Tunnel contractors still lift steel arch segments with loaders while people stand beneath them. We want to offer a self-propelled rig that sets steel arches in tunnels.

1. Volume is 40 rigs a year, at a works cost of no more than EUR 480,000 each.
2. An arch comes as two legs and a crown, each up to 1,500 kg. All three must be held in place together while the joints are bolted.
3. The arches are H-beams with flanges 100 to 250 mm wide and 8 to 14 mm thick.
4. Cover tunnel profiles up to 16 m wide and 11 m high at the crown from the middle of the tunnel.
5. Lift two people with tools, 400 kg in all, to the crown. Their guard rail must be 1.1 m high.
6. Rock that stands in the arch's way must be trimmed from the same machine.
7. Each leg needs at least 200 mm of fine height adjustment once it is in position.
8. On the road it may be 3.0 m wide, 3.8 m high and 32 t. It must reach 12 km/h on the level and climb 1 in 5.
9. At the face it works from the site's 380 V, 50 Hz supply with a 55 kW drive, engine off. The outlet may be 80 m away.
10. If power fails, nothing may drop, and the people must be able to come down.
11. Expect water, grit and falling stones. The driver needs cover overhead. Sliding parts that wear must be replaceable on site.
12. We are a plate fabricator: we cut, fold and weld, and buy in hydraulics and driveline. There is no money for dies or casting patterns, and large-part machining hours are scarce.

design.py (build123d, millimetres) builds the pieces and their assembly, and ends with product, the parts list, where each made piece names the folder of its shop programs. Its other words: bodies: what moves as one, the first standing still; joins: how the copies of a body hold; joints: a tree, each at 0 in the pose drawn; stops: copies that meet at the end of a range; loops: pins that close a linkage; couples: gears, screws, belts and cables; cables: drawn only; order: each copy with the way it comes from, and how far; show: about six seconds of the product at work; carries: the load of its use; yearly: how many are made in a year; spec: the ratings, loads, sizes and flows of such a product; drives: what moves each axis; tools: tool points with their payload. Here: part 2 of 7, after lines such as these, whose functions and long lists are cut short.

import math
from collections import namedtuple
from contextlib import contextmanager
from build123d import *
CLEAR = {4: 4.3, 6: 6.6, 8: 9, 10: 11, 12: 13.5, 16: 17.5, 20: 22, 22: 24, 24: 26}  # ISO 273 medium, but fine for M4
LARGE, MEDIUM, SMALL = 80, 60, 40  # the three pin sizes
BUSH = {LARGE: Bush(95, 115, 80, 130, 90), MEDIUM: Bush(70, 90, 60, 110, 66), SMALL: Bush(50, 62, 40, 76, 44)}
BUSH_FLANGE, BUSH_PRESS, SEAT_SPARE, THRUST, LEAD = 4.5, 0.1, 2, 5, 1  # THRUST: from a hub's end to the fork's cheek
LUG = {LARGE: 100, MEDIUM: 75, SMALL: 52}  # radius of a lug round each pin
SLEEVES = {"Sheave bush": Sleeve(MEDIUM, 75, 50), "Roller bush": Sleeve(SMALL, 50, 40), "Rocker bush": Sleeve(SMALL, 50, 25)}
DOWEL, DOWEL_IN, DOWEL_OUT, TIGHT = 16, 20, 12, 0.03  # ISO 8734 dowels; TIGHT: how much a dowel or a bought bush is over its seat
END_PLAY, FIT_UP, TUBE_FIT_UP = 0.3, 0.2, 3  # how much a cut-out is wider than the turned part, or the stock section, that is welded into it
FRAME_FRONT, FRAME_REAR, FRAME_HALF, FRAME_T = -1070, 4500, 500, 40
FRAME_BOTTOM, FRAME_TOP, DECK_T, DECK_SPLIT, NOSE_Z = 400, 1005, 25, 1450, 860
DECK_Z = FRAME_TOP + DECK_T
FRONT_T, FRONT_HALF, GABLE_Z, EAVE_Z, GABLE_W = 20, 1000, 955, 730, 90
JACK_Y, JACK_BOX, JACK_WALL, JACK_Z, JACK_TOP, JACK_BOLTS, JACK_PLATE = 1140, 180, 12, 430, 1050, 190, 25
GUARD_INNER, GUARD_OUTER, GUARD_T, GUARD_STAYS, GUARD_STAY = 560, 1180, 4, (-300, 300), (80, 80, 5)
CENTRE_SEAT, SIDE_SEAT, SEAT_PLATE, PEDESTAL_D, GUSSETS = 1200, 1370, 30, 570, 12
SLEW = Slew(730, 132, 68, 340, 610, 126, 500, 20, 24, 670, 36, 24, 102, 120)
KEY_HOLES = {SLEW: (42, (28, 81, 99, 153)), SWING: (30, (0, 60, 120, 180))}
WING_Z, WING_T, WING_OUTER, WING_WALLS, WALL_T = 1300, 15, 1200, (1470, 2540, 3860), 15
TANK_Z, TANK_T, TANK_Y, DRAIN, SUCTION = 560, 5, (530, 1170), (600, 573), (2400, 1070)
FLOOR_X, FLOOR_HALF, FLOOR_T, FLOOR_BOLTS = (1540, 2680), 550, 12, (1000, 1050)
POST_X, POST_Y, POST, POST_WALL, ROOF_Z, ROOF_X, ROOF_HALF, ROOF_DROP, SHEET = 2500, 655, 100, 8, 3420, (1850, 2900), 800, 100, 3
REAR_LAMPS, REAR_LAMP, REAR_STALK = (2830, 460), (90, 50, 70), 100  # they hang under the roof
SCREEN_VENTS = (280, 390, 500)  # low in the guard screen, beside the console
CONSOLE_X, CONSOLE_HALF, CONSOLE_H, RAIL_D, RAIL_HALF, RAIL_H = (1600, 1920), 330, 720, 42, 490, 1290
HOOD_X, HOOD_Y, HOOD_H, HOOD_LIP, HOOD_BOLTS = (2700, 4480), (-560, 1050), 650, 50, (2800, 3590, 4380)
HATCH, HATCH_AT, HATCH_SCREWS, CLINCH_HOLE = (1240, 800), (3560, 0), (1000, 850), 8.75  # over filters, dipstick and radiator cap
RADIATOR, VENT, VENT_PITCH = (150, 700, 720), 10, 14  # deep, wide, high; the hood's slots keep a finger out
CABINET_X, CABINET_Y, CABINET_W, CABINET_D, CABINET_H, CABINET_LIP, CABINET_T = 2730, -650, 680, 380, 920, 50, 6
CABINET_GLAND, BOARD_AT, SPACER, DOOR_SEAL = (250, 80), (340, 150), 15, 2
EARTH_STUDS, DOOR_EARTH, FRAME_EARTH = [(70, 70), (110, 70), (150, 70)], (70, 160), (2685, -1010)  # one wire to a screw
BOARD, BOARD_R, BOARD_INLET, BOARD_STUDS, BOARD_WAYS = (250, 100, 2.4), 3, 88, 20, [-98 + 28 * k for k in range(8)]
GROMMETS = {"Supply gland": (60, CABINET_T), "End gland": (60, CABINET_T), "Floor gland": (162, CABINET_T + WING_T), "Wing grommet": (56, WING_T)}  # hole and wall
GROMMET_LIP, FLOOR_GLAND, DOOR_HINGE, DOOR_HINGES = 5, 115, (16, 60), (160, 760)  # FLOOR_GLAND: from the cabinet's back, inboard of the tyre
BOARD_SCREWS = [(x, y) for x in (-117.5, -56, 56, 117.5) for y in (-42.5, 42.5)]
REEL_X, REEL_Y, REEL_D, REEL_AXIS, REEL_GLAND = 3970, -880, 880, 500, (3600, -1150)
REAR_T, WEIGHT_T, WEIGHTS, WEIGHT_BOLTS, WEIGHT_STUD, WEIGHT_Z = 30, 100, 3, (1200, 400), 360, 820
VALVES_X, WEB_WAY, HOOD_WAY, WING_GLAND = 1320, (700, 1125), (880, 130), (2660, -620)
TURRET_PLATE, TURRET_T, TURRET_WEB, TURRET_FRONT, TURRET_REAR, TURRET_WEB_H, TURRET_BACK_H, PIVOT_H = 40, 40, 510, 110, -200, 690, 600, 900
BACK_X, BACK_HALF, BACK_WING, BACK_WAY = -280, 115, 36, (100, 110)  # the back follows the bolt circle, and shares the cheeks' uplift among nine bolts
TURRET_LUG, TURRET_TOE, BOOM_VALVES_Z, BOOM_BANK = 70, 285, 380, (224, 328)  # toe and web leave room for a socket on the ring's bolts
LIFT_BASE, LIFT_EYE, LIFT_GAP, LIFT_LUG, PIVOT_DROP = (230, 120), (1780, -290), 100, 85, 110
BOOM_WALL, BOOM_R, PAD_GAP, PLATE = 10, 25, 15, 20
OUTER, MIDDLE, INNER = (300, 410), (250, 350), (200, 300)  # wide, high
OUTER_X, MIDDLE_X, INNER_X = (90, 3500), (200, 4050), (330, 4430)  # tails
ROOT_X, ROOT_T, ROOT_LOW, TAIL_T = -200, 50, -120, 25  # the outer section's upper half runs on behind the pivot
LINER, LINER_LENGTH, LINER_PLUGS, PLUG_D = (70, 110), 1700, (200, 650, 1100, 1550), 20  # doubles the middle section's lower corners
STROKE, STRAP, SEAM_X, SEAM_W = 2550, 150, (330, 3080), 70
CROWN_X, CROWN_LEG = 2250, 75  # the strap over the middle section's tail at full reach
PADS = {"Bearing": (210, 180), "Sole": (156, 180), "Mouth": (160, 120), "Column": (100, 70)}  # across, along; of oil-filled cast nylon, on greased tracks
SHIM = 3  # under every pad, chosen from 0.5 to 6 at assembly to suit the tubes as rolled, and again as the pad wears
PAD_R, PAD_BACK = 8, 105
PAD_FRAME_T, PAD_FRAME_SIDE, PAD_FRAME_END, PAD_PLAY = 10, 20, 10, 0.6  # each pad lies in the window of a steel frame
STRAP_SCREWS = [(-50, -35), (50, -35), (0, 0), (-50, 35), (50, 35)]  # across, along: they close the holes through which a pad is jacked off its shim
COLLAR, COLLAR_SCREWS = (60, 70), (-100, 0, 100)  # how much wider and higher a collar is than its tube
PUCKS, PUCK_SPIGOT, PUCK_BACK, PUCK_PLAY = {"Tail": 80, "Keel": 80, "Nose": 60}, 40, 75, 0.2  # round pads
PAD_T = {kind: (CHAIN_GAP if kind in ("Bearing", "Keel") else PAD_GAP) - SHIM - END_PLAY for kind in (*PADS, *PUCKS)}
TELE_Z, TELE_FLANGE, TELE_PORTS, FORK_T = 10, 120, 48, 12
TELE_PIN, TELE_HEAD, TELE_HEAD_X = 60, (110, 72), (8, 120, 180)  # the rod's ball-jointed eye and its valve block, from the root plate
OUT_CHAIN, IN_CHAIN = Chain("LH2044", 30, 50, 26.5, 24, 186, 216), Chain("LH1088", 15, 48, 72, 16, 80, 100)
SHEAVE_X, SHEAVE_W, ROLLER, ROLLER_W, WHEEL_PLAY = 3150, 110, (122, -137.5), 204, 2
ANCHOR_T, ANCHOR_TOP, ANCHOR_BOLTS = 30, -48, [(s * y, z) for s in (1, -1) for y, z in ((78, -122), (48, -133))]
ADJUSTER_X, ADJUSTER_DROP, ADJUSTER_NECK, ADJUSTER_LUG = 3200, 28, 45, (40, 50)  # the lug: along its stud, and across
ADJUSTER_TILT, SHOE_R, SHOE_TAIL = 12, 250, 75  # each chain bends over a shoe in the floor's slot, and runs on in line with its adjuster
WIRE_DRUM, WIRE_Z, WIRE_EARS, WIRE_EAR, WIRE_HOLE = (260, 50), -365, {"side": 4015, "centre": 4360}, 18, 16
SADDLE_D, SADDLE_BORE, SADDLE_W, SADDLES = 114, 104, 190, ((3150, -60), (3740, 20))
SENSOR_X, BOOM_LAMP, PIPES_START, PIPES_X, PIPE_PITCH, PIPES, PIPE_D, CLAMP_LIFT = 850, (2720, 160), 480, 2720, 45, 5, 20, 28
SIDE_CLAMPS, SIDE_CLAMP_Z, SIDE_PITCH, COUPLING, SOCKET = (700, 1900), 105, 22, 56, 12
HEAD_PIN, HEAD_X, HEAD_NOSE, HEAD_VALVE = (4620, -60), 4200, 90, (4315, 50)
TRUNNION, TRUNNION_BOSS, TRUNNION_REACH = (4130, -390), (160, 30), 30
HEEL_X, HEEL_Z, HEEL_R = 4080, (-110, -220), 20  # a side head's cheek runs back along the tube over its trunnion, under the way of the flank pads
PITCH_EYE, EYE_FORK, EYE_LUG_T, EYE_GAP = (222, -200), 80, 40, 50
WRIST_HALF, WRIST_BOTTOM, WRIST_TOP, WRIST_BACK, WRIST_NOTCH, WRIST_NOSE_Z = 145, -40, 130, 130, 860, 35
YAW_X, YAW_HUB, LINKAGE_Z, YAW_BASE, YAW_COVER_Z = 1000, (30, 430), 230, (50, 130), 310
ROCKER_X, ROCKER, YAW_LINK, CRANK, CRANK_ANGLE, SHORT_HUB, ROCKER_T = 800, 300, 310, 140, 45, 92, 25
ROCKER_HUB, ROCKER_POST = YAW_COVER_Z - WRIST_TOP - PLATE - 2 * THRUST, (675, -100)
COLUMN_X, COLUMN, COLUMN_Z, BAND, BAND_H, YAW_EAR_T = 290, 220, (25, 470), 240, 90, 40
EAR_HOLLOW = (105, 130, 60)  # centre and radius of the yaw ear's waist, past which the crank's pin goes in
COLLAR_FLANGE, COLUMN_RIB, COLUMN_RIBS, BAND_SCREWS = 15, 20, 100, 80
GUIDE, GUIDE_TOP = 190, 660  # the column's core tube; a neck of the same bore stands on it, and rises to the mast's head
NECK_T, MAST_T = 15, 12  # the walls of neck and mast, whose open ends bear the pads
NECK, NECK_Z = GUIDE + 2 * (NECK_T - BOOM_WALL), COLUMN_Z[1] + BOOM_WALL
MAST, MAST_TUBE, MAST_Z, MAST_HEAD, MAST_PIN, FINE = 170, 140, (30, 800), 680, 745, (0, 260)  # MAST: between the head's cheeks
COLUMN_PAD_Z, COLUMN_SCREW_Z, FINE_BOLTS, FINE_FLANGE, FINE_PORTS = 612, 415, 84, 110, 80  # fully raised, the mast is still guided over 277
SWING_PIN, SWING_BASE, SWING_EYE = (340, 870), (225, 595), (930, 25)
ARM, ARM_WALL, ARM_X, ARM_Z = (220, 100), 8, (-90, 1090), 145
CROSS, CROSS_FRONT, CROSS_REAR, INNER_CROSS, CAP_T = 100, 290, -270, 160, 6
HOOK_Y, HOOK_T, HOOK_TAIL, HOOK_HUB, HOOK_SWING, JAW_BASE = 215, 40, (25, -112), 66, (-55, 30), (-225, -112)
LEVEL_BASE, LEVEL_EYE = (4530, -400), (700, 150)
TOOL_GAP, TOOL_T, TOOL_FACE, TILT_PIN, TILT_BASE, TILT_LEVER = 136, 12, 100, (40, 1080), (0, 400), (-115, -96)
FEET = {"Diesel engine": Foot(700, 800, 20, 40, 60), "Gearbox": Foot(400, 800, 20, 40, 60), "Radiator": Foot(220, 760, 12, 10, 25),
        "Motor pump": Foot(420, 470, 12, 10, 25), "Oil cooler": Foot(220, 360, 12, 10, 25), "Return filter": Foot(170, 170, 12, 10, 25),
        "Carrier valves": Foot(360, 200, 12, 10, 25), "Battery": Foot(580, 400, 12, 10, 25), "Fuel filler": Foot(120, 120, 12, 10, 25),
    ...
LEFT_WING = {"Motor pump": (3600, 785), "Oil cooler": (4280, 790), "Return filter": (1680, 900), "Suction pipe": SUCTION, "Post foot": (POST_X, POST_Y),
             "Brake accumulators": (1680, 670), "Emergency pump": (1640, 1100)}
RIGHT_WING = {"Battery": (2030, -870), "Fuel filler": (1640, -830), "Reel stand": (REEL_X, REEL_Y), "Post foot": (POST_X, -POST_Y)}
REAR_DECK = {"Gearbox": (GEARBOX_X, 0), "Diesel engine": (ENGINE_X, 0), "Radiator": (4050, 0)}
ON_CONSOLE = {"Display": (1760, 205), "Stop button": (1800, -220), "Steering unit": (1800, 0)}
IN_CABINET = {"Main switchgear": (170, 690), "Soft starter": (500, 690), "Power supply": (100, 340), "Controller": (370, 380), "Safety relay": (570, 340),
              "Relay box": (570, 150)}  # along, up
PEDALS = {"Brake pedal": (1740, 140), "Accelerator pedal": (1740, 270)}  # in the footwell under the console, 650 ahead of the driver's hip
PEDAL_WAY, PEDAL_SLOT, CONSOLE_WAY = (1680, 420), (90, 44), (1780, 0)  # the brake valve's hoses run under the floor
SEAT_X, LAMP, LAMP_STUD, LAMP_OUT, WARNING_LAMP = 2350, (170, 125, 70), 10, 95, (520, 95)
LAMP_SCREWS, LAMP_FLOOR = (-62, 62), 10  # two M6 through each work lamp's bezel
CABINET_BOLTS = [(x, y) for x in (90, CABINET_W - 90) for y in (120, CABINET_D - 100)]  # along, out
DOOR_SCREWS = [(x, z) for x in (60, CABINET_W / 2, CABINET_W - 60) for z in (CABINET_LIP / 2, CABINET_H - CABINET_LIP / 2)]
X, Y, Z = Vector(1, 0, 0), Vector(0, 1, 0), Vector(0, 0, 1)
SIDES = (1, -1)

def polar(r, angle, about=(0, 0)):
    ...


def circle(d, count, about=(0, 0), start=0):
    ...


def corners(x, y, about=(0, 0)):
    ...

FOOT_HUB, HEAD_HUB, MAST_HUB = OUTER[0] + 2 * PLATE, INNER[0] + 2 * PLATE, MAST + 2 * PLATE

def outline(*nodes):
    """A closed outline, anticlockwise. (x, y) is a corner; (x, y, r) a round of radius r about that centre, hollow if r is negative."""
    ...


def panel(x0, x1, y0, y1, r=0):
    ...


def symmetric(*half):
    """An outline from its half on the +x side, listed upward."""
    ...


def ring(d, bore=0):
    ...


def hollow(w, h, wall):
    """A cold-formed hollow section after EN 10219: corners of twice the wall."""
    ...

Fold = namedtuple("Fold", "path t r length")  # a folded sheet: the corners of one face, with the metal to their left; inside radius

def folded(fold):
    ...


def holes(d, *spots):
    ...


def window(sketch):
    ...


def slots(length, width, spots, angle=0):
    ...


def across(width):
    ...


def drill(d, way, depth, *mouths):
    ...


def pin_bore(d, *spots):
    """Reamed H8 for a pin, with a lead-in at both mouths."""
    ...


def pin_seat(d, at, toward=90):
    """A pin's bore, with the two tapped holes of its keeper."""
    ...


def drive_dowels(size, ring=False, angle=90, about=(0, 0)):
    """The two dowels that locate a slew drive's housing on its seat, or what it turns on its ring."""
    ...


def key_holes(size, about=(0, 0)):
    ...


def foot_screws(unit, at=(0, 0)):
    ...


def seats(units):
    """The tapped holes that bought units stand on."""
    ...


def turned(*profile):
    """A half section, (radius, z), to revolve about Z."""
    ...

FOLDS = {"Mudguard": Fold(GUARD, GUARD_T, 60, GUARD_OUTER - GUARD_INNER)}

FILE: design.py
FOLDS["Tank shell"] = Fold([(TANK_Y[0], TANK_Z), (TANK_Y[1], TANK_Z), (TANK_Y[1], WING_Z - WING_T)], TANK_T, 30, WING_WALLS[1] - WING_WALLS[0] - WALL_T)


def make_tank_shell():  # 470 litres
    with BuildPart() as shell:
        extrude(folded(FOLDS["Tank shell"]), FOLDS["Tank shell"].length)
    return shell.part


def make_tank_back():
    with BuildPart() as wall:
        extrude(panel(WING_WALLS[0] + WALL_T / 2, WING_WALLS[1] - WALL_T / 2, TANK_Z, WING_Z - WING_T), TANK_T / 2, both=True)
    return wall.part


FLOOR_MID = (sum(FLOOR_X) / 2, 0)
HOOD_SCREWS = [(x, HOOD_Y[0] - HOOD_LIP / 2) for x in HOOD_BOLTS], [(x, HOOD_Y[1] + HOOD_LIP / 2) for x in HOOD_BOLTS]


def make_left_wing():
    with BuildPart() as wing:
        extrude(panel(DECK_SPLIT, FRAME_REAR, FRAME_HALF, WING_OUTER, 10), WING_T / 2, both=True)
        seats(LEFT_WING)
        holes(130, LEFT_WING["Return filter"])
        holes(70, SUCTION)
        holes(30, LEFT_WING["Emergency pump"])
        holes(12, *[spot for spot in corners(*FLOOR_BOLTS, FLOOR_MID) if spot[1] > 0])
        holes(10, *HOOD_SCREWS[1])
    return wing.part


def make_right_wing():
    with BuildPart() as wing:
        extrude(panel(DECK_SPLIT, FRAME_REAR, -WING_OUTER, -FRAME_HALF, 10), WING_T / 2, both=True)
        seats(RIGHT_WING)
        holes(80, RIGHT_WING["Fuel filler"])
        holes(GROMMETS["Floor gland"][0], (CABINET_X + CABINET_W / 2, CABINET_Y - FLOOR_GLAND))
        holes(GROMMETS["Wing grommet"][0], WING_GLAND, REEL_GLAND)
        holes(12, *[spot for spot in corners(*FLOOR_BOLTS, FLOOR_MID) if spot[1] < 0])
        holes(6, FRAME_EARTH)
        holes(10, *HOOD_SCREWS[0], *[(CABINET_X + x, CABINET_Y - y) for x, y in CABINET_BOLTS])
    return wing.part


def make_rear_plate():
    with BuildPart() as plate:
        extrude(symmetric((FRONT_HALF - 40, JACK_Z + 40, 40), (FRONT_HALF, WING_Z - WING_T)), REAR_T / 2, both=True)
        holes(24, *corners(*WEIGHT_BOLTS, (0, WEIGHT_Z + 160)))
    return plate.part


def make_counterweight():
    with BuildPart() as weight:
        extrude(panel(*across(2 * FRONT_HALF), JACK_Z + 40, WING_Z - 30, 80), WEIGHT_T / 2, both=True)
        holes(CLEAR[24], *corners(*WEIGHT_BOLTS, (0, WEIGHT_Z + 160)))
    return weight.part


# ---------------------------------------------------------------- driver's station, hood and cabinet
BRAKE_PORTS = (PEDALS["Brake pedal"][0] - 20, PEDALS["Brake pedal"][1])


def make_cab_floor():
    with BuildPart() as floor:
        extrude(panel(*FLOOR_X, *across(2 * FLOOR_HALF), 20), FLOOR_T / 2, both=True)
        holes(CLEAR[12], *corners(*FLOOR_BOLTS, FLOOR_MID))
        holes(120, CONSOLE_WAY)
        holes(60, PEDAL_WAY)
        slots(*PEDAL_SLOT, [BRAKE_PORTS])
        seats({"Seat": (SEAT_X, 0)} | PEDALS)
    return floor.part


FOLDS["Console"] = Fold([(CONSOLE_X[1], CONSOLE_HALF), (CONSOLE_X[0], CONSOLE_HALF), (CONSOLE_X[0], -CONSOLE_HALF), (CONSOLE_X[1], -CONSOLE_HALF)], SHEET,
                        20, CONSOLE_H)


def make_console():
    with BuildPart() as console:
        extrude(folded(FOLDS["Console"]), CONSOLE_H)
    return console.part


def make_console_top():
    with BuildPart() as top:
        extrude(panel(CONSOLE_X[0] - 10, CONSOLE_X[1] + 10, *across(2 * CONSOLE_HALF + 20), 25), 4, both=True)
        seats(ON_CONSOLE)
        holes(40, *ON_CONSOLE.values())
    return top.part


GUARD_RAIL, GUARD_RAIL_BEND, GUARD_RAIL_WALL = [(-RAIL_HALF, 0), (-RAIL_HALF, RAIL_H), (RAIL_HALF, RAIL_H), (RAIL_HALF, 0)], 100, 3


def make_guard_rail():
    with BuildPart() as rail:
        with BuildLine() as path:
            FilletPolyline(*GUARD_RAIL, radius=GUARD_RAIL_BEND)
        sweep(Plane(GUARD_RAIL[0], z_dir=Y) * ring(RAIL_D, RAIL_D - 2 * GUARD_RAIL_WALL), path.line)
    return rail.part


def make_guard_screen():
    """Fills the guard rail, to keep falling rock off the driver, who looks through its slots."""
    inset = (RAIL_D + FIT_UP) / 2
    half, top, r = RAIL_HALF - inset, RAIL_H - inset, GUARD_RAIL_BEND - inset
    with BuildPart() as screen:
        extrude(symmetric((half, 0), (half - r, top - r, r)), GUARD_T / 2, both=True)
        slots(240, 40, [(x, z) for x in (-280, 0, 280) for z in range(CONSOLE_H + 240, RAIL_H - 80, 70)])
        slots(120, 60, [(s * (CONSOLE_HALF + half) / 2, z) for s in SIDES for z in SCREEN_VENTS])
    return screen.part


def make_post_foot():
    size = FEET["Post foot"]
    with BuildPart() as plate:
        extrude(panel(*across(size.x + 40), *across(size.y + 40), 15), size.t / 2, both=True)
        holes(CLEAR[size.thread], *foot_screws("Post foot"))
        holes(30, (0, 0))
    return plate.part


def make_canopy_post():
    with BuildPart() as post:
        extrude(hollow(POST, POST, POST_WALL), ROOF_Z - ROOF_T - WING_Z - FEET["Post foot"].t)
    return post.part


ROOF_T = 10
FOLDS["Canopy roof"] = Fold([(ROOF_X[1], ROOF_Z - ROOF_DROP), (ROOF_X[1], ROOF_Z), (ROOF_X[0], ROOF_Z), (ROOF_X[0], ROOF_Z - ROOF_DROP)], ROOF_T, 12, 2 * ROOF_HALF)
ROOF_LAMPS = (-400, 400)


def make_canopy_roof():
    with BuildPart() as roof:
        extrude(folded(FOLDS["Canopy roof"]), 2 * ROOF_HALF)
        drill(6, X, ROOF_T, *[(ROOF_X[0], ROOF_Z - 65, ROOF_HALF + y + a) for y in ROOF_LAMPS for a in LAMP_SCREWS])
        drill(LAMP_STUD, -Y, ROOF_T, *[(REAR_LAMPS[0], ROOF_Z, ROOF_HALF + s * REAR_LAMPS[1]) for s in SIDES])
    return roof.part


def make_canopy_rib():
    top = ROOF_Z - ROOF_T
    with BuildPart() as rib:
        extrude(outline((ROOF_X[0] + 25, top - 80), (POST_X - 90, top - 190), (POST_X + 90, top - 190), (ROOF_X[1] - 25, top - 80), (ROOF_X[1] - 25, top),
                        (ROOF_X[0] + 25, top)), 5, both=True)
    return rib.part


FOLDS["Hood"] = Fold([(HOOD_Y[0] - HOOD_LIP, 0), (HOOD_Y[0], 0), (HOOD_Y[0], HOOD_H), (HOOD_Y[1], HOOD_H), (HOOD_Y[1], 0), (HOOD_Y[1] + HOOD_LIP, 0)], SHEET, 6,
                     HOOD_X[1] - HOOD_X[0])


def make_hood():
    with BuildPart() as hood:
        extrude(folded(FOLDS["Hood"]), FOLDS["Hood"].length)
        drill(CLEAR[10], Y, SHEET, *[(y, 0, x - HOOD_X[0]) for x, y in sum(HOOD_SCREWS, [])])
        drill(CLINCH_HOLE, Y, SHEET, *[(y, HOOD_H, x - HOOD_X[0]) for x, y in corners(*HATCH_SCREWS, HATCH_AT)])
        with BuildSketch(Plane.XZ.offset(-HOOD_H)):
            with Locations((HATCH_AT[1], HATCH_AT[0] - HOOD_X[0])):
                RectangleRounded(HATCH[1], HATCH[0], 40)
        extrude(amount=-SHEET, mode=Mode.SUBTRACT)
        with BuildSketch(Plane.YZ.offset(HOOD_Y[1])):
            with Locations((HOOD_H / 2, FOLDS["Hood"].length / 2)):
                with GridLocations(0, 40, 1, 36):
                    SlotOverall(380, VENT)
        extrude(amount=SHEET, mode=Mode.SUBTRACT)
    return hood.part


def make_hood_end():
    with BuildPart() as end:
        extrude(panel(HOOD_Y[0] - SHEET, HOOD_Y[1] + SHEET, 0, HOOD_H + SHEET, 6), SHEET / 2, both=True)
        slots(RADIATOR[1] / 2 - 15, VENT, [(s * RADIATOR[1] / 4, z) for s in SIDES for z in range(25, DECK_Z + RADIATOR[2] - WING_Z - VENT, VENT_PITCH)])
        slots(400, VENT, [(LEFT_WING["Oil cooler"][1], z) for z in range(240, 580, VENT_PITCH)])
        slots(2 * HOOD_WAY[1] + 160, 160, [(HOOD_WAY[0], 0)], 90)  # open below: the hood lifts off over the hoses
    return end.part


DUCT_X, DUCT_HALF, DUCT_TOP = REAR_DECK["Radiator"][0] + RADIATOR[0] / 2 + 2, RADIATOR[1] / 2 + SHEET, DECK_Z + RADIATOR[2] + SHEET
FOLDS["Radiator duct"] = Fold([(DUCT_HALF, DECK_Z + 15), (DUCT_HALF, DUCT_TOP), (-DUCT_HALF, DUCT_TOP), (-DUCT_HALF, DECK_Z + 15)], SHEET, 6, HOOD_X[1] - DUCT_X)


def make_radiator_duct():  # leads the hot air out through the hood's end, so that none comes back to the fan
    with BuildPart() as duct:
        extrude(folded(FOLDS["Radiator duct"]), FOLDS["Radiator duct"].length)
    return duct.part


def make_hood_hatch():
    with BuildPart() as hatch:
        extrude(panel(*across(HATCH[0] + 90), *across(HATCH[1] + 90), 30), SHEET / 2, both=True)
        holes(CLEAR[6], *corners(*HATCH_SCREWS))
        slots(120, 35, corners(HATCH_SCREWS[0], 0), 90)  # hand holds
    return hatch.part


FOLDS["Cabinet"] = Fold([(CABINET_D, CABINET_H - CABINET_LIP), (CABINET_D, CABINET_H), (0, CABINET_H), (0, 0), (CABINET_D, 0), (CABINET_D, CABINET_LIP)],
                        CABINET_T, CABINET_T, CABINET_W)


def make_cabinet():
    t = FOLDS["Cabinet"].t
    with BuildPart() as cabinet:
        extrude(folded(FOLDS["Cabinet"]), CABINET_W)
        drill(CLEAR[10], Y, t, *[(y, 0, x) for x, y in CABINET_BOLTS])
        drill(GROMMETS["Floor gland"][0], Y, t, (FLOOR_GLAND, 0, CABINET_W / 2))
        drill(6, -X, t, *[(CABINET_D, z, x) for x, z in DOOR_SCREWS])
        drill(6, X, t, *[(0, z, x) for unit, at in IN_CABINET.items() for x, z in foot_screws(unit, at)], *[(0, *stud) for stud in EARTH_STUDS])
        drill(4, X, t, *[(0, BOARD_AT[1] + z, BOARD_AT[0] + x) for x, z in BOARD_SCREWS])
    return cabinet.part


def make_distribution_board():
    with BuildPart() as board:
        extrude(panel(*across(BOARD[0]), *across(BOARD[1]), BOARD_R), BOARD[2])
        holes(CLEAR[4], *BOARD_SCREWS)
    return board.part


def make_cabinet_end():
    with BuildPart() as end:
        extrude(panel(0, CABINET_D, 0, CABINET_H, 8), CABINET_T / 2, both=True)
        holes(GROMMETS["End gland"][0], CABINET_GLAND)
    return end.part


DOOR_STOP = (CABINET_W / 2, 480)


def make_cabinet_door():
    with BuildPart() as door:
        extrude(panel(-CABINET_T, CABINET_W + CABINET_T, 5, CABINET_H - 5, 8), CABINET_T / 2, both=True)
        holes(6, DOOR_EARTH)
        holes(CLEAR[6], *DOOR_SCREWS)
        seats({"Stop button": DOOR_STOP, "Isolator handle": IN_CABINET["Main switchgear"]})
        holes(20, DOOR_STOP, IN_CABINET["Main switchgear"])
    return door.part


# ---------------------------------------------------------------- turret
def make_turret_base():
    with BuildPart() as base:
        extrude(ring(SLEW.d, 240), TURRET_PLATE / 2, both=True)
        holes(CLEAR[SLEW.thread], *circle(SLEW.outer, SLEW.outer_count))
        holes(KEY_HOLES[SLEW][0], *key_holes(SLEW))
        pin_bore(DOWEL, *drive_dowels(SLEW, ring=True))
    return base.part


def make_turret_cheek():
    with BuildPart() as cheek:
        extrude(outline((TURRET_REAR, 0), (TURRET_FRONT, 0), (TURRET_FRONT, TURRET_WEB_H), (0, PIVOT_H, LUG[LARGE]), (TURRET_REAR, TURRET_BACK_H)),
                TURRET_T / 2, both=True)
        pin_seat(LARGE, (0, PIVOT_H), -90)
    return cheek.part


def make_turret_web():  # as thick as the cheeks, to which it carries the lift cylinder's push
    with BuildPart() as web:
        extrude(symmetric((TURRET_WEB / 2, 0), (TURRET_WEB / 2 - 20, TURRET_WEB_H + 90), (FOOT_HUB / 2 + 20, TURRET_WEB_H + 90), (FOOT_HUB / 2 + 20, TURRET_WEB_H)),
                TURRET_T / 2, both=True)
    return web.part


# The back's wings end square against the cheeks' rear edges, which leaves a groove for each weld.
BACK_END = TURRET_REAR - polar(WALL_T, BACK_WING)[0]
BACK_SPAN = BACK_HALF + (BACK_END - BACK_X) / math.tan(math.radians(BACK_WING))
FOLDS["Turret back"] = Fold([(-BACK_SPAN, BACK_END), (-BACK_HALF, BACK_X), (BACK_HALF, BACK_X), (BACK_SPAN, BACK_END)], WALL_T, 3 * WALL_T, TURRET_BACK_H)


def make_turret_back():
    with BuildPart() as back:
        extrude(folded(FOLDS["Turret back"]), TURRET_BACK_H)
        drill(BACK_WAY[0], Y, WALL_T, (0, BACK_X, BACK_WAY[1]))  # hose way
        drill(FEET["Boom valves"].thread, Y, WALL_T, *[(y, BACK_X, z) for y, z in foot_screws("Boom valves", (0, BOOM_VALVES_Z))])
    return back.part


def make_turret_lug():
    face = TURRET_FRONT + TURRET_T
    with BuildPart() as lug:
        extrude(outline((face, 0), (TURRET_TOE, 0), (*LIFT_BASE, TURRET_LUG), (face, 240)), SEAT_PLATE / 2, both=True)
        pin_seat(LARGE, LIFT_BASE, -90)
    return lug.part


# ---------------------------------------------------------------- boom sections; tubes and channels lie along their own z
def channel(size, t, r, length, grow=0):
    w, h = size[0] / 2 + grow, size[1] / 2 + grow
    return Fold([(-w, 0), (-w, -h), (w, -h), (w, 0)], t, r, length)


FOLDS["Lower channel"] = channel(OUTER, BOOM_WALL, BOOM_R - BOOM_WALL, OUTER_X[1] - OUTER_X[0])
FOLDS["Upper channel"] = FOLDS["Lower channel"]._replace(length=OUTER_X[1] - ROOT_X)
FOLDS["Middle liner"] = Fold([(-LINER[0], 0), (0, 0), (0, LINER[1])], BOOM_WALL, 2 * BOOM_WALL, LINER_LENGTH)
FOLDS["Outer strap"] = channel(OUTER, BOOM_WALL, BOOM_R, STRAP, BOOM_WALL)
FOLDS["Crown strap"] = Fold([(x, min(y, CROWN_LEG - OUTER[1] / 2 - BOOM_WALL)) for x, y in FOLDS["Outer strap"].path], BOOM_WALL, BOOM_R,
                            OUTER_X[1] - PLATE - STRAP - CROWN_X)
FOLDS["Middle strap"] = channel(MIDDLE, BOOM_WALL, 2 * BOOM_WALL, STRAP, BOOM_WALL)


OUTER_PADS, MIDDLE_PADS, COLUMN_PADS = ("Mouth", "Bearing"), ("Mouth", "Sole"), ("Column", "Column")  # on the flanks; on top and bottom


def pad_screws(kind):
    return PADS[kind][0] + PAD_FRAME_SIDE


def pad_holes(size, pads, z, rows=SIDES):
    """The holes for the screws of a section's pad frames: rows -1 is its lower half, 1 its upper."""
    for row in rows:
        drill(CLEAR[10], -Y * row, BOOM_WALL, *[(s * pad_screws(pads[1]) / 2, row * size[1] / 2, z) for s in SIDES])
        for s in SIDES:
            drill(CLEAR[10], -X * s, BOOM_WALL, (s * size[0] / 2, row * pad_screws(pads[0]) / 2, z))


def jacking_holes(d, high, z, rows=(-1,)):
    for row in rows:
        drill(d, -Y * row, BOOM_WALL, *[(x, row * high / 2, z + along) for x, along in STRAP_SCREWS])


def collar_screws(size):
    return [(y, s * (size[1] + COLLAR[1] / 2) / 2) for s in SIDES for y in COLLAR_SCREWS]


def puck_holes(size):
    for s in SIDES:
        drill(PUCK_SPIGOT, -X * s, BOOM_WALL, (s * size[0] / 2, 0, PUCK_BACK))
    drill(PUCK_SPIGOT, Y, BOOM_WALL, (0, -size[1] / 2, PUCK_BACK))


def make_upper_channel():
    fold = FOLDS["Upper channel"]
    with BuildPart() as upper:
        extrude(folded(fold), fold.length)
        pad_holes(OUTER, OUTER_PADS, fold.length - PAD_BACK, [-1])
        jacking_holes(CLEAR[10], OUTER[1], fold.length - PAD_BACK)
        for s in SIDES:
            drill(FEET["Side clamp"].thread, -X * s, BOOM_WALL,
                  *[(s * OUTER[0] / 2, -z, x) for at in SIDE_CLAMPS for x, z in foot_screws("Side clamp", (at - ROOT_X, SIDE_CLAMP_Z))])
    return upper.part


def make_lower_channel():
    fold = FOLDS["Lower channel"]
    with BuildPart() as lower:
        extrude(folded(fold), fold.length)
        pad_holes(OUTER, OUTER_PADS, fold.length - PAD_BACK, [-1])
        jacking_holes(CLEAR[10], OUTER[1], fold.length - PAD_BACK)
        for unit, x in (("Length sensor", SENSOR_X), ("Pipe clamp", PIPES_X)):
            drill(FEET[unit].thread, Y, BOOM_WALL, *[(y, -OUTER[1] / 2, z) for y, z in foot_screws(unit, (0, x - OUTER_X[0]))])
        drill(LAMP_STUD, Y, BOOM_WALL, *[(s * WARNING_LAMP[1], -OUTER[1] / 2, WARNING_LAMP[0] - OUTER_X[0]) for s in SIDES])
        with BuildSketch(Plane.XZ.offset(OUTER[1] / 2)):
            with Locations(*corners(2 * IN_CHAIN.y, 0, (0, sum(CHAIN_SLOT) / 2 - OUTER_X[0]))):
                RectangleRounded(IN_CHAIN.lane + 6, CHAIN_SLOT[1] - CHAIN_SLOT[0], 12)
        extrude(amount=-BOOM_WALL, mode=Mode.SUBTRACT)
    return lower.part


def make_outer_strap():
    with BuildPart() as strap:
        extrude(folded(FOLDS["Outer strap"]), STRAP)
        pad_holes([side + 2 * BOOM_WALL for side in OUTER], OUTER_PADS, STRAP + PLATE - PAD_BACK, [-1])
        jacking_holes(10, OUTER[1] + 2 * BOOM_WALL, STRAP + PLATE - PAD_BACK)
    return strap.part


def make_crown_strap():
    with BuildPart() as strap:
        extrude(folded(FOLDS["Crown strap"]), FOLDS["Crown strap"].length)
    return strap.part


def make_middle_strap():
    with BuildPart() as strap:
        extrude(folded(FOLDS["Middle strap"]), STRAP)
        pad_holes([side + 2 * BOOM_WALL for side in MIDDLE], MIDDLE_PADS, STRAP + PLATE - PAD_BACK, [-1])
        jacking_holes(10, MIDDLE[1] + 2 * BOOM_WALL, STRAP + PLATE - PAD_BACK)
    return strap.part


def make_outer_collar():
    with BuildPart() as collar:
        extrude(panel(*across(OUTER[0] + COLLAR[0]), *across(OUTER[1] + COLLAR[1]), 15), PLATE / 2, both=True)
        holes(8, *collar_screws(OUTER))
        window(panel(*across(OUTER[0] + TUBE_FIT_UP), *across(OUTER[1] + TUBE_FIT_UP), BOOM_R))
    return collar.part


def make_middle_collar():
    with BuildPart() as collar:
        extrude(panel(*across(MIDDLE[0] + COLLAR[0]), *across(MIDDLE[1] + COLLAR[1]), 15), PLATE / 2, both=True)
        holes(8, *collar_screws(MIDDLE))
        window(panel(*across(MIDDLE[0] + TUBE_FIT_UP), *across(MIDDLE[1] + TUBE_FIT_UP), 2 * BOOM_WALL))
    return collar.part


def make_seam_strip():
    with BuildPart() as strip:
        extrude(panel(*SEAM_X, *across(SEAM_W)), CAP_T / 2, both=True)
    return strip.part


def make_foot_plate():
    top = OUTER[1] / 2
    with BuildPart() as plate:
        extrude(outline((0, -PIVOT_DROP, 95), (SEAM_X[0], -top + BOOM_R), (SEAM_X[0], top - BOOM_R), (160, top + 15), (ROOT_X, top), (ROOT_X, ROOT_LOW)),
                PLATE / 2, both=True)
        holes(BUSH[LARGE].hub + FIT_UP, (0, -PIVOT_DROP))
    return plate.part


OUT_RUN, IN_RUN = ((chain.tread + chain.high) / 2 for chain in (OUT_CHAIN, IN_CHAIN))  # from each wheel's axis to its chains
IN_CHAIN_Z, GAP_Z = ROLLER[1] + IN_RUN, ROLLER[1] - IN_RUN  # every chain runs level from its wheel to its anchor or its shoe
ADJUSTER_Z, ADJUSTER_WAY = -OUTER[1] / 2 - ADJUSTER_DROP, Vector(*polar(1, -ADJUSTER_TILT))
SHOE_RUN = SHOE_R + IN_CHAIN.high / 2  # from the centre of a shoe's curve to its chain
SHOE_X = ADJUSTER_X - (GAP_Z - ADJUSTER_Z) / math.tan(math.radians(ADJUSTER_TILT)) - SHOE_RUN * math.tan(math.radians(ADJUSTER_TILT / 2))
CHAIN_SLOT = (round(SHOE_X) - 25, ADJUSTER_X - 65)


def make_root_plate():
    with BuildPart() as plate:
        extrude(panel(*across(FOOT_HUB), ROOT_LOW, OUTER[1] / 2, 10), ROOT_T / 2, both=True)
        holes(36, *corners(TELE_PORTS, 0, (0, TELE_Z)))  # the telescope's ports
        holes(CLEAR[OUT_CHAIN.thread], *corners(2 * OUT_CHAIN.y, 0, (0, TELE_Z + OUT_RUN)))
    return plate.part


def make_telescope_lug():
    with BuildPart() as lug:
        extrude(outline((0, -TELE_PIN), (TELE_PIN, 0, LUG[SMALL]), (0, TELE_PIN)), TAIL_T / 2, both=True)
        pin_seat(SMALL, (TELE_PIN, 0), 0)
    return lug.part


def make_lift_lug():
    x, z = LIFT_EYE
    with BuildPart() as lug:
        extrude(outline((x - 260, -OUTER[1] / 2), (x, z, LIFT_LUG), (x + 230, -OUTER[1] / 2), (x + 300, -60), (x - 330, -60)), PLATE / 2, both=True)
        pin_seat(LARGE, LIFT_EYE)
    return lug.part


def make_inner_lug():
    x, z = LIFT_EYE
    with BuildPart() as lug:
        extrude(outline((x - 190, -OUTER[1] / 2), (x, z, LIFT_LUG), (x + 230, -OUTER[1] / 2)), PLATE / 2, both=True)
        pin_bore(LARGE, LIFT_EYE)
    return lug.part


LUG_WEB = ((LIFT_EYE[0] + 45, LIFT_EYE[1] - 55), (LIFT_EYE[0] + 205, -OUTER[1] / 2 - 8))


def make_lug_web():
    with BuildPart() as web:
        extrude(panel(0, math.dist(*LUG_WEB), LIFT_GAP / 2 + PLATE, OUTER[0] / 2), BOOM_WALL / 2, both=True)
    return web.part


ADJUSTER_MOUTH = ADJUSTER_WAY * -ADJUSTER_LUG[0] / 2


def make_adjuster_lug():
    """A block whose two faces stand square to the stud."""
    faces = [polar(s * ADJUSTER_LUG[0] / 2, -ADJUSTER_TILT) for s in SIDES]
    top = [(x + (ADJUSTER_DROP - z) * math.tan(math.radians(ADJUSTER_TILT)), ADJUSTER_DROP) for x, z in faces]
    with BuildPart() as lug:
        extrude(outline(*top, *[polar(-ADJUSTER_DROP, 90 - ADJUSTER_TILT, face) for face in reversed(faces)]), ADJUSTER_LUG[1] / 2, both=True)
        drill(CLEAR[IN_CHAIN.thread], ADJUSTER_WAY, ADJUSTER_LUG[0], ADJUSTER_MOUTH)
    return lug.part


def make_chain_shoe():  # its tail is welded under the floor, behind the slot
    under, crest, centre = -OUTER[1] / 2, GAP_Z - IN_CHAIN.high / 2, (0, GAP_Z - SHOE_RUN)
    toe = polar(3, -ADJUSTER_TILT, polar(SHOE_R, 90 - ADJUSTER_TILT, centre))
    with BuildPart() as shoe:
        extrude(outline((-SHOE_TAIL, under), (-SHOE_TAIL, under - PLATE), (toe[0], under - PLATE), toe, (*centre, SHOE_R), (-10, crest), (-15, under)),
                ADJUSTER_LUG[1] / 2, both=True)
    return shoe.part


def make_hose_saddle():
    with BuildPart() as saddle:
        extrude(ring(SADDLE_D, SADDLE_BORE), SADDLE_W)
    return saddle.part


def make_saddle_disc():
    with BuildPart() as disc:
        extrude(ring(SADDLE_D + 110, 40), CAP_T / 2, both=True)
    return disc.part


def make_lamp_bracket():
    with BuildPart() as bracket:
        extrude(outline((0, -120), (30, -120), (LAMP_OUT + LAMP_SCREWS[1], 0, 14), (LAMP_OUT + LAMP_SCREWS[0], 0, 14), (0, -70)), BOOM_WALL / 2, both=True)
        holes(6, *[(LAMP_OUT + x, 0) for x in LAMP_SCREWS])
    return bracket.part

def make_middle_tube():
    length = MIDDLE_X[1] - MIDDLE_X[0]
    with BuildPart() as tube:
        extrude(hollow(*MIDDLE, BOOM_WALL), length)
        puck_holes(MIDDLE)
        pad_holes(MIDDLE, MIDDLE_PADS, length - PAD_BACK)
        jacking_holes(CLEAR[10], MIDDLE[1], length - PAD_BACK, SIDES)
        for s in SIDES:  # for the liners' plug welds
            drill(PLUG_D, -X * s, BOOM_WALL, *[(s * MIDDLE[0] / 2, (LINER[1] - MIDDLE[1]) / 2 + BOOM_WALL, z) for z in LINER_PLUGS])
    return tube.part


def make_middle_liner():
    with BuildPart() as liner:
        extrude(folded(FOLDS["Middle liner"]), LINER_LENGTH)
    return liner.part


SHELF_X, SHELF_Z = (ROOT_X + 5, MIDDLE_X[0] - TAIL_T), MIDDLE[1] / 2 - TAIL_T


def make_tail_plate():
    with BuildPart() as plate:
        extrude(panel(*across(MIDDLE[0]), *across(MIDDLE[1]), 5), TAIL_T / 2, both=True)
        holes(TELE.outside, (0, TELE_Z))  # the rod's head passes
        holes(CLEAR[16], *corners(TELE_FLANGE, TELE_FLANGE, (0, TELE_Z)))
        window(Pos(0, TELE_Z + OUT_RUN) * panel(*across(2 * OUT_CHAIN.y + OUT_CHAIN.lane + 10), *across(OUT_CHAIN.high + 10), 4))  # the chains pass with their anchors
        for s in SIDES:
            window(Pos(s * IN_CHAIN.y, IN_CHAIN_Z) * panel(*across(IN_CHAIN.lane + 6), *across(IN_CHAIN.high + 14), 4))
    return plate.part


def make_roller_lug():  # carries the roller, and reaches back over the foot hub with the shelf
    with BuildPart() as lug:
        extrude(outline((*ROLLER, 45), (SHELF_X[1], -MIDDLE[1] / 2), (SHELF_X[1], SHELF_Z), (SHELF_X[0], SHELF_Z), (SHELF_X[0], 60), (55, -45)), PLATE / 2, both=True)
        pin_seat(SMALL, ROLLER)
    return lug.part


def make_tail_shelf():  # bears the middle section's upper tail pad
    with BuildPart() as shelf:
        extrude(panel(*SHELF_X, *across(MIDDLE[0])), TAIL_T / 2, both=True)
    return shelf.part


def grooved(chain, width, bore):
    """The half section of a wheel, with a flat tread between flanges for each of two leaf chains."""
    r, tread, w, half, rim = chain.flange / 2, chain.tread / 2, width / 2, chain.lane / 2, []
    for z in (-chain.y, chain.y):
        rim += [(r, z - half), (tread, z - half), (tread, z + half), (r, z + half)]
    return [(bore / 2 + LEAD, -w), (r - LEAD, -w), (r, LEAD - w), *rim, (r, w - LEAD), (r - LEAD, w), (bore / 2 + LEAD, w), (bore / 2, w - LEAD), (bore / 2, LEAD - w)]


ROLLER_PROFILE = grooved(IN_CHAIN, ROLLER_W, SLEEVES["Roller bush"].seat)
SHEAVE_PROFILE = grooved(OUT_CHAIN, SHEAVE_W, SLEEVES["Sheave bush"].seat)


def make_chain_roller():
    with BuildPart() as roller:
        revolve(turned(*ROLLER_PROFILE), Axis.Z)
    return roller.part


def make_chain_sheave():
    with BuildPart() as sheave:
        revolve(turned(*SHEAVE_PROFILE), Axis.Z)
    return sheave.part


def make_inner_tube():
    with BuildPart() as tube:
        extrude(hollow(*INNER, BOOM_WALL), INNER_X[1] - INNER_X[0])
        puck_holes(INNER)
        drill(8, -Y, BOOM_WALL, *[(y, INNER[1] / 2, z) for y, z in foot_screws("Boom module", (0, HEAD_VALVE[0] - INNER_X[0]))])
    return tube.part


def anchor_outline():
    r, half, low = 2 * BOOM_WALL, INNER[0] / 2, -INNER[1] / 2
    return symmetric((half - r, low + r, r), (half, ANCHOR_TOP))


def make_anchor_seat():  # one in each lower corner; the sheave, with its chains on, and the nose guide go in between them
    r, half, low = 2 * BOOM_WALL, INNER[0] / 2, -INNER[1] / 2
    guide, sheave, ledge = PUCKS["Nose"] / 2 + 2, SHEAVE_W / 2 + 5, TELE_Z - OUT_RUN - OUT_CHAIN.high / 2 - 5
    with BuildPart() as seat:
        extrude(outline((guide, low), (half - r, low + r, r), (half, ANCHOR_TOP), (sheave, ANCHOR_TOP), (sheave - 8, ledge + 8, -8), (guide, ledge)), PLATE / 2, both=True)
        holes(16, *[spot for spot in ANCHOR_BOLTS if spot[0] > 0])
    return seat.part


def make_anchor_plate():  # holds all four chains in closed holes; those that bear the load press it onto its seat
    with BuildPart() as anchor:
        extrude(anchor_outline(), ANCHOR_T / 2, both=True)
        holes(TELE.outside + 10, (0, TELE_Z))
        holes(CLEAR[16], *ANCHOR_BOLTS)
        holes(CLEAR[OUT_CHAIN.thread], *corners(2 * OUT_CHAIN.y, 0, (0, TELE_Z - OUT_RUN)))
        holes(IN_CHAIN.thread, *corners(2 * IN_CHAIN.y, 0, (0, IN_CHAIN_Z)))
    return anchor.part


def make_head_plate():
    with BuildPart() as plate:
        extrude(panel(*across(INNER[0]), *across(INNER[1]), 5), TOOL_T / 2, both=True)
    return plate.part


def make_side_head_cheek():
    top, heel = INNER[1] / 2, [(HEAD_X - HEEL_R, HEEL_Z[0] + HEEL_R, -HEEL_R), *[(HEEL_X, z) for z in HEEL_Z]]
    with BuildPart() as cheek:
        extrude(outline((HEAD_X, top), *heel, (WIRE_EARS["side"], WIRE_Z, WIRE_EAR), (*TRUNNION, LUG[MEDIUM] + 10), (4330, -420),
                        (HEAD_PIN[0] - 110, HEAD_PIN[1] - 90), (*HEAD_PIN, HEAD_NOSE), (HEAD_PIN[0] - 130, HEAD_PIN[1] + 100), (INNER_X[1] + TOOL_T, top)),
                PLATE / 2, both=True)
        holes(WIRE_HOLE, (WIRE_EARS["side"], WIRE_Z))
        holes(BUSH[MEDIUM].hub + FIT_UP, HEAD_PIN)
        pin_bore(MEDIUM, TRUNNION)
        seats({"Head valves": HEAD_VALVE})
    return cheek.part


def make_centre_head_cheek():
    top = INNER[1] / 2
    with BuildPart() as cheek:
        extrude(outline((HEAD_X, top), (HEAD_X, -top), (WIRE_EARS["centre"], WIRE_Z, WIRE_EAR), (*LEVEL_BASE, LUG[MEDIUM]), (*HEAD_PIN, HEAD_NOSE),
                        (INNER_X[1] + TOOL_T, top)), PLATE / 2, both=True)
        holes(WIRE_HOLE, (WIRE_EARS["centre"], WIRE_Z))
        holes(BUSH[MEDIUM].hub + FIT_UP, HEAD_PIN)
        pin_seat(MEDIUM, LEVEL_BASE)
        seats({"Head valves": HEAD_VALVE})
    return cheek.part


def make_trunnion_boss():
    with BuildPart() as boss:
        extrude(ring(TRUNNION_BOSS[0]), TRUNNION_BOSS[1] / 2, both=True)
        pin_seat(MEDIUM, (0, 0), 0)
    return boss.part


def make_pad(kind):
    wide, long = PADS[kind]
    with BuildPart() as pad:
        extrude(panel(*across(wide), *across(long), PAD_R), PAD_T[kind])
    return pad.part


def make_shim(kind):
    with BuildPart() as shim:
        extrude(ring(PUCKS[kind], PUCK_SPIGOT + 1) if kind in PUCKS else panel(*across(PADS[kind][0]), *across(PADS[kind][1]), PAD_R), SHIM / 2, both=True)
    return shim.part


def make_pad_frame(kind):
    wide, long = PADS[kind]
    with BuildPart() as frame:
        extrude(panel(*across(wide + 2 * PAD_FRAME_SIDE), *across(long + 2 * PAD_FRAME_END), PAD_R), PAD_FRAME_T / 2, both=True)
        window(panel(*across(wide + PAD_PLAY), *across(long + PAD_PLAY), PAD_R))
        holes(10, *corners(pad_screws(kind), 0))
    return frame.part


def puck_profile(kind):
    """A round pad whose spigot stands in the tube's wall, or in the nose guide; the next tube shuts it in."""
    r, t, spigot, deep = PUCKS[kind] / 2, PAD_T[kind], (PUCK_SPIGOT - PUCK_PLAY) / 2, SHIM + BOOM_WALL - 1
    return [(0, -deep), (spigot - LEAD, -deep), (spigot, LEAD - deep), (spigot, 0), (r, 0), (r, t - 3), (r - 3, t), (0, t)]


def make_puck(kind):
    with BuildPart() as pad:
        revolve(turned(*puck_profile(kind)), Axis.Z)
    return pad.part


# ---------------------------------------------------------------- side wrist
WRIST_TILT = (560, 45)


def make_wrist_side():
    with BuildPart() as side:
        extrude(outline((0, 0, 85), (WRIST_BACK, WRIST_BOTTOM), (WRIST_NOTCH, WRIST_BOTTOM), (WRIST_NOTCH, WRIST_NOSE_Z), (YAW_X, WRIST_NOSE_Z), (YAW_X, WRIST_TOP),
                        (-70, WRIST_TOP)), PLATE / 2, both=True)
        pin_seat(MEDIUM, (0, 0))
        seats({"Inclinometer": WRIST_TILT})
    return side.part


def make_wrist_top():
    with BuildPart() as top:
        extrude(outline((-50, -WRIST_HALF), (YAW_X, 0, WRIST_HALF), (260, WRIST_HALF), (*YAW_BASE, 65), (-50, WRIST_HALF)), PLATE / 2, both=True)
        holes(BUSH[MEDIUM].hub + FIT_UP, (YAW_X, 0))
        pin_bore(MEDIUM, (ROCKER_X, 0))
        pin_bore(SMALL, YAW_BASE)
    return top.part


def make_wrist_bottom():
    with BuildPart() as bottom:
        extrude(outline((WRIST_BACK, -WRIST_HALF), (520, -WRIST_HALF - 300, -300), (960, -230, 50), (1040, -60, 50), (1030, WRIST_HALF - 50, 50),
                        (WRIST_BACK, WRIST_HALF)), PLATE / 2, both=True)
        pin_seat(MEDIUM, (ROCKER_X, 0), 180)
        holes(100, (YAW_X, 0))  # to press the bush in
        slots(90, 30, [(930, -190)])
    return bottom.part


def make_wrist_wall():
    with BuildPart() as wall:
        extrude(panel(*across(2 * (WRIST_HALF - PLATE)), WRIST_BOTTOM, WRIST_TOP), WALL_T / 2, both=True)
    return wall.part


def make_wrist_nose():
    inside = WRIST_HALF - PLATE
    with BuildPart() as nose:
        extrude(outline((WRIST_NOTCH, -inside), (YAW_X, 0, inside), (WRIST_NOTCH, inside)), PLATE / 2, both=True)
        holes(BUSH[MEDIUM].hub + FIT_UP, (YAW_X, 0))
    return nose.part


def make_pitch_lug():
    under = WRIST_BOTTOM - PLATE
    with BuildPart() as lug:
        extrude(outline((WRIST_BACK + 15, under), (*PITCH_EYE, LUG[MEDIUM] - 5), (400, -230, -110), (560, under)), EYE_LUG_T / 2, both=True)
        pin_seat(MEDIUM, PITCH_EYE)
    return lug.part


def make_hose_eye():
    with BuildPart() as eye:
        extrude(outline((-60, 0), (0, -60, 30), (60, 0)), BOOM_WALL / 2, both=True)
        holes(24, (0, -60))
    return eye.part


SPINE_X, SPINE_Y = (0, 600), 40


def make_wrist_spine():
    with BuildPart() as spine:
        extrude(outline((SPINE_X[0], WRIST_TOP + PLATE), (SPINE_X[1] + 70, WRIST_TOP + PLATE), (SPINE_X[1], YAW_COVER_Z), (SPINE_X[0], YAW_COVER_Z)),
                PLATE / 2, both=True)
    return spine.part


def make_yaw_cover():
    x, y = ROCKER_POST
    with BuildPart() as cover:
        extrude(outline((SPINE_X[0], SPINE_Y - 25), (SPINE_X[1] - 60, SPINE_Y - 25), (x - SEAT_PLATE / 2, y), (x + SEAT_PLATE / 2, y), (ROCKER_X, 0, 60),
                        (SPINE_X[1] - 30, 150, 30), (*YAW_BASE, 55)), PLATE / 2, both=True)
        pin_seat(SMALL, YAW_BASE, 0)
        pin_bore(MEDIUM, (ROCKER_X, 0))
    return cover.part


def make_rocker_post():  # stays the cover, which holds the rocker's pin from above
    with BuildPart() as post:
        extrude(panel(ROCKER_POST[1], SPINE_Y - PLATE / 2, WRIST_TOP + PLATE, YAW_COVER_Z), SEAT_PLATE / 2, both=True)
    return post.part


def make_rocker_plate():
    with BuildPart() as plate:
        extrude(outline((0, 0, 64), (ROCKER, 0, 45)), ROCKER_T / 2, both=True)
        holes(BUSH[MEDIUM].hub + FIT_UP, (0, 0))
        pin_bore(SLEEVES["Rocker bush"].seat, (ROCKER, 0))
    return plate.part


LINK_WEB = Fold([(205, 74), (140, 98), (70, 74)], 8, 100, SHORT_HUB + 2 * THRUST)
FOLDS["Link web"] = LINK_WEB


def make_link_plate():  # bows round the yaw hub at one end of the turn, and is hollowed for the column's corner at the other
    with BuildPart() as plate:
        extrude(outline((0, 0, LUG[SMALL]), (190, -130, -120), (YAW_LINK, 0, LUG[SMALL]), (265, 100, -40), (140, -10, 110)), ROCKER_T / 2, both=True)
        pin_seat(SMALL, (0, 0), 45)
        pin_seat(SMALL, (YAW_LINK, 0), 135)
    return plate.part


def make_link_web():
    with BuildPart() as web:
        extrude(folded(LINK_WEB), LINK_WEB.length)
    return web.part


def make_column_floor():
    half = BAND / 2 + 10
    with BuildPart() as floor:
        extrude(outline((0, 0, 80), (COLUMN_X - half, -half), (COLUMN_X + half + 15, -half), (COLUMN_X + half + 15, half), (COLUMN_X - half, half)),
                COLUMN_Z[0] / 2, both=True)
        pin_bore(MEDIUM, (0, 0))
        holes(CLEAR[12], *corners(FINE_BOLTS, FINE_BOLTS, (COLUMN_X, 0)))
        holes(30, *corners(0, FINE_PORTS, (COLUMN_X, 0)))  # for the hoses of the cylinder inside
    return floor.part


def make_column():
    with BuildPart() as column:
        extrude(hollow(GUIDE, GUIDE, BOOM_WALL), NECK_Z - COLUMN_Z[0])
        pad_holes((GUIDE, GUIDE), COLUMN_PADS, COLUMN_SCREW_Z - COLUMN_Z[0])
    return column.part


def make_column_neck():  # welded to the collar's flange from outside and to the core tube from inside, where the bead is ground flush
    with BuildPart() as neck:
        extrude(hollow(NECK, NECK, NECK_T), GUIDE_TOP - NECK_Z)
    return neck.part


CLADDING = {"Column plate": (GUIDE, COLUMN, *COLUMN_Z), "Column band": (COLUMN, BAND, COLUMN_Z[0], COLUMN_Z[0] + BAND_H),
            "Column collar": (COLUMN, BAND, COLUMN_Z[1] - BAND_H, COLUMN_Z[1])}  # the square inside and outside, bottom and top


def make_cladding(name):
    """Four of each lie round the column, each lapping the edge of the next, so that they fit the tube as rolled."""
    inside, outside, low, high = CLADDING[name]
    with BuildPart() as plate:
        extrude(panel(-inside / 2, outside / 2, low, high), (outside - inside) / 4, both=True)
        if high > COLUMN_SCREW_Z:
            holes(CLEAR[10], *corners(pad_screws("Column"), 0, (0, COLUMN_SCREW_Z)))
        if low == COLUMN_Z[0]:
            holes(10 if inside == GUIDE else CLEAR[10], *corners(BAND_SCREWS, 0, (0, low + BAND_H / 2)))
    return plate.part


def make_collar_flange():
    with BuildPart() as flange:
        extrude(panel(-COLUMN / 2, BAND / 2 + COLLAR_FLANGE, *across(BAND + 2 * COLLAR_FLANGE), 5), BOOM_WALL / 2, both=True)
        window(panel(*across(GUIDE + TUBE_FIT_UP), *across(GUIDE + TUBE_FIT_UP), 2 * BOOM_WALL))
    return flange.part


def make_column_rib():
    with BuildPart() as rib:
        extrude(panel(*across(COLUMN_RIB), COLUMN_Z[0] + BAND_H + 1, COLUMN_Z[1] - BAND_H - 1), (BAND - COLUMN) / 4, both=True)
    return rib.part


def make_pad_carrier():  # holds a pad up in the column's mouth
    wide, long = PADS["Column"]
    with BuildPart() as carrier:
        extrude(panel(*across(wide + 2 * PAD_FRAME_SIDE), COLUMN_SCREW_Z - COLUMN_PAD_Z - 15, long / 2 + PAD_FRAME_END, PAD_R), PAD_FRAME_T / 2, both=True)
        window(panel(*across(wide + PAD_PLAY), *across(long + PAD_PLAY), PAD_R))
        holes(10, *corners(pad_screws("Column"), 0, (0, COLUMN_SCREW_Z - COLUMN_PAD_Z)))
    return carrier.part


def make_yaw_ear():  # its root spans the column, so that it pulls on the flanks
    face, (x, y, r) = COLUMN_X - BAND / 2, EAR_HOLLOW
    with BuildPart() as ear:
        extrude(outline((0, 0, 68), (x, -y, -r), (face, -COLUMN / 2), (face, COLUMN / 2), (x, y, -r)), YAW_EAR_T / 2, both=True)
        pin_seat(MEDIUM, (0, 0), 180)
    return ear.part


def make_yaw_crank():
    face, pin = COLUMN_X - COLUMN / 2, polar(CRANK, CRANK_ANGLE)
    with BuildPart() as crank:
        extrude(outline((face, -60), (face, COLUMN / 2 - 20), (*pin, LUG[SMALL]), (90, 10)), HOOK_T / 2, both=True)
        holes(BUSH[SMALL].hub + FIT_UP, pin)
    return crank.part


def make_mast():
    with BuildPart() as mast:
        extrude(hollow(MAST_TUBE, MAST_TUBE, MAST_T), MAST_Z[1] - MAST_Z[0])
        drill(SMALL, -Y, MAST_TUBE, (0, MAST_TUBE / 2, MAST_PIN - MAST_Z[0]))
    return mast.part


def make_mast_lip():
    with BuildPart() as lip:
        extrude(panel(-135, 125, *across(250), 8), WALL_T / 2, both=True)
        window(panel(*across(MAST_TUBE + TUBE_FIT_UP), *across(MAST_TUBE + TUBE_FIT_UP), 2 * MAST_T))
    return lip.part


def make_mast_cheek():
    with BuildPart() as cheek:
        extrude(outline((-120, MAST_HEAD), (145, MAST_HEAD), (145, 610), (*SWING_BASE, LUG[SMALL]), (290, 735, -40), (*SWING_PIN, LUG[MEDIUM]), (130, MAST_Z[1] + 15),
                        (-120, MAST_Z[1])), PLATE / 2, both=True)
        holes(BUSH[MEDIUM].hub + FIT_UP, SWING_PIN)
        pin_seat(SMALL, (0, MAST_PIN), 0)
        pin_seat(SMALL, SWING_BASE)
    return cheek.part


def make_mast_wall():  # closes the head between its cheeks
    with BuildPart() as wall:
        extrude(panel(*across(MAST), MAST_HEAD, MAST_Z[1]), (MAST - MAST_TUBE) / 4, both=True)
    return wall.part


def make_mast_cap():
    with BuildPart() as cap:
        extrude(panel(-120, 120, *across(MAST), 5), TOOL_T / 2, both=True)
    return cap.part


# ---------------------------------------------------------------- gripper: x runs out along its arm, y forward
GRIPPER_VALVE_X = 470


def make_gripper_arm():
    with BuildPart() as arm:
        extrude(hollow(*ARM, ARM_WALL), ARM_X[1] - ARM_X[0])
        drill(8, Y, ARM_WALL, *[(y, -ARM[1] / 2, z) for y, z in foot_screws("Gripper valves", (0, GRIPPER_VALVE_X - ARM_X[0]))])
    return arm.part


def make_arm_cap():
    with BuildPart() as cap:
        extrude(panel(*across(ARM[0]), *across(ARM[1]), 5), CAP_T / 2, both=True)
        holes(10, (0, 0))  # vent
    return cap.part


def make_gripper_cheek():
    top, end = ARM_Z + ARM[1] / 2, INNER_CROSS + CROSS / 2
    with BuildPart() as cheek:
        extrude(outline((0, 0, 80), (end - CROSS - 5, top - CROSS - 5), (end, top - CROSS - 5), (end, top), (ARM_X[0], top)), PLATE / 2, both=True)
        pin_seat(MEDIUM, (0, 0))
    return cheek.part
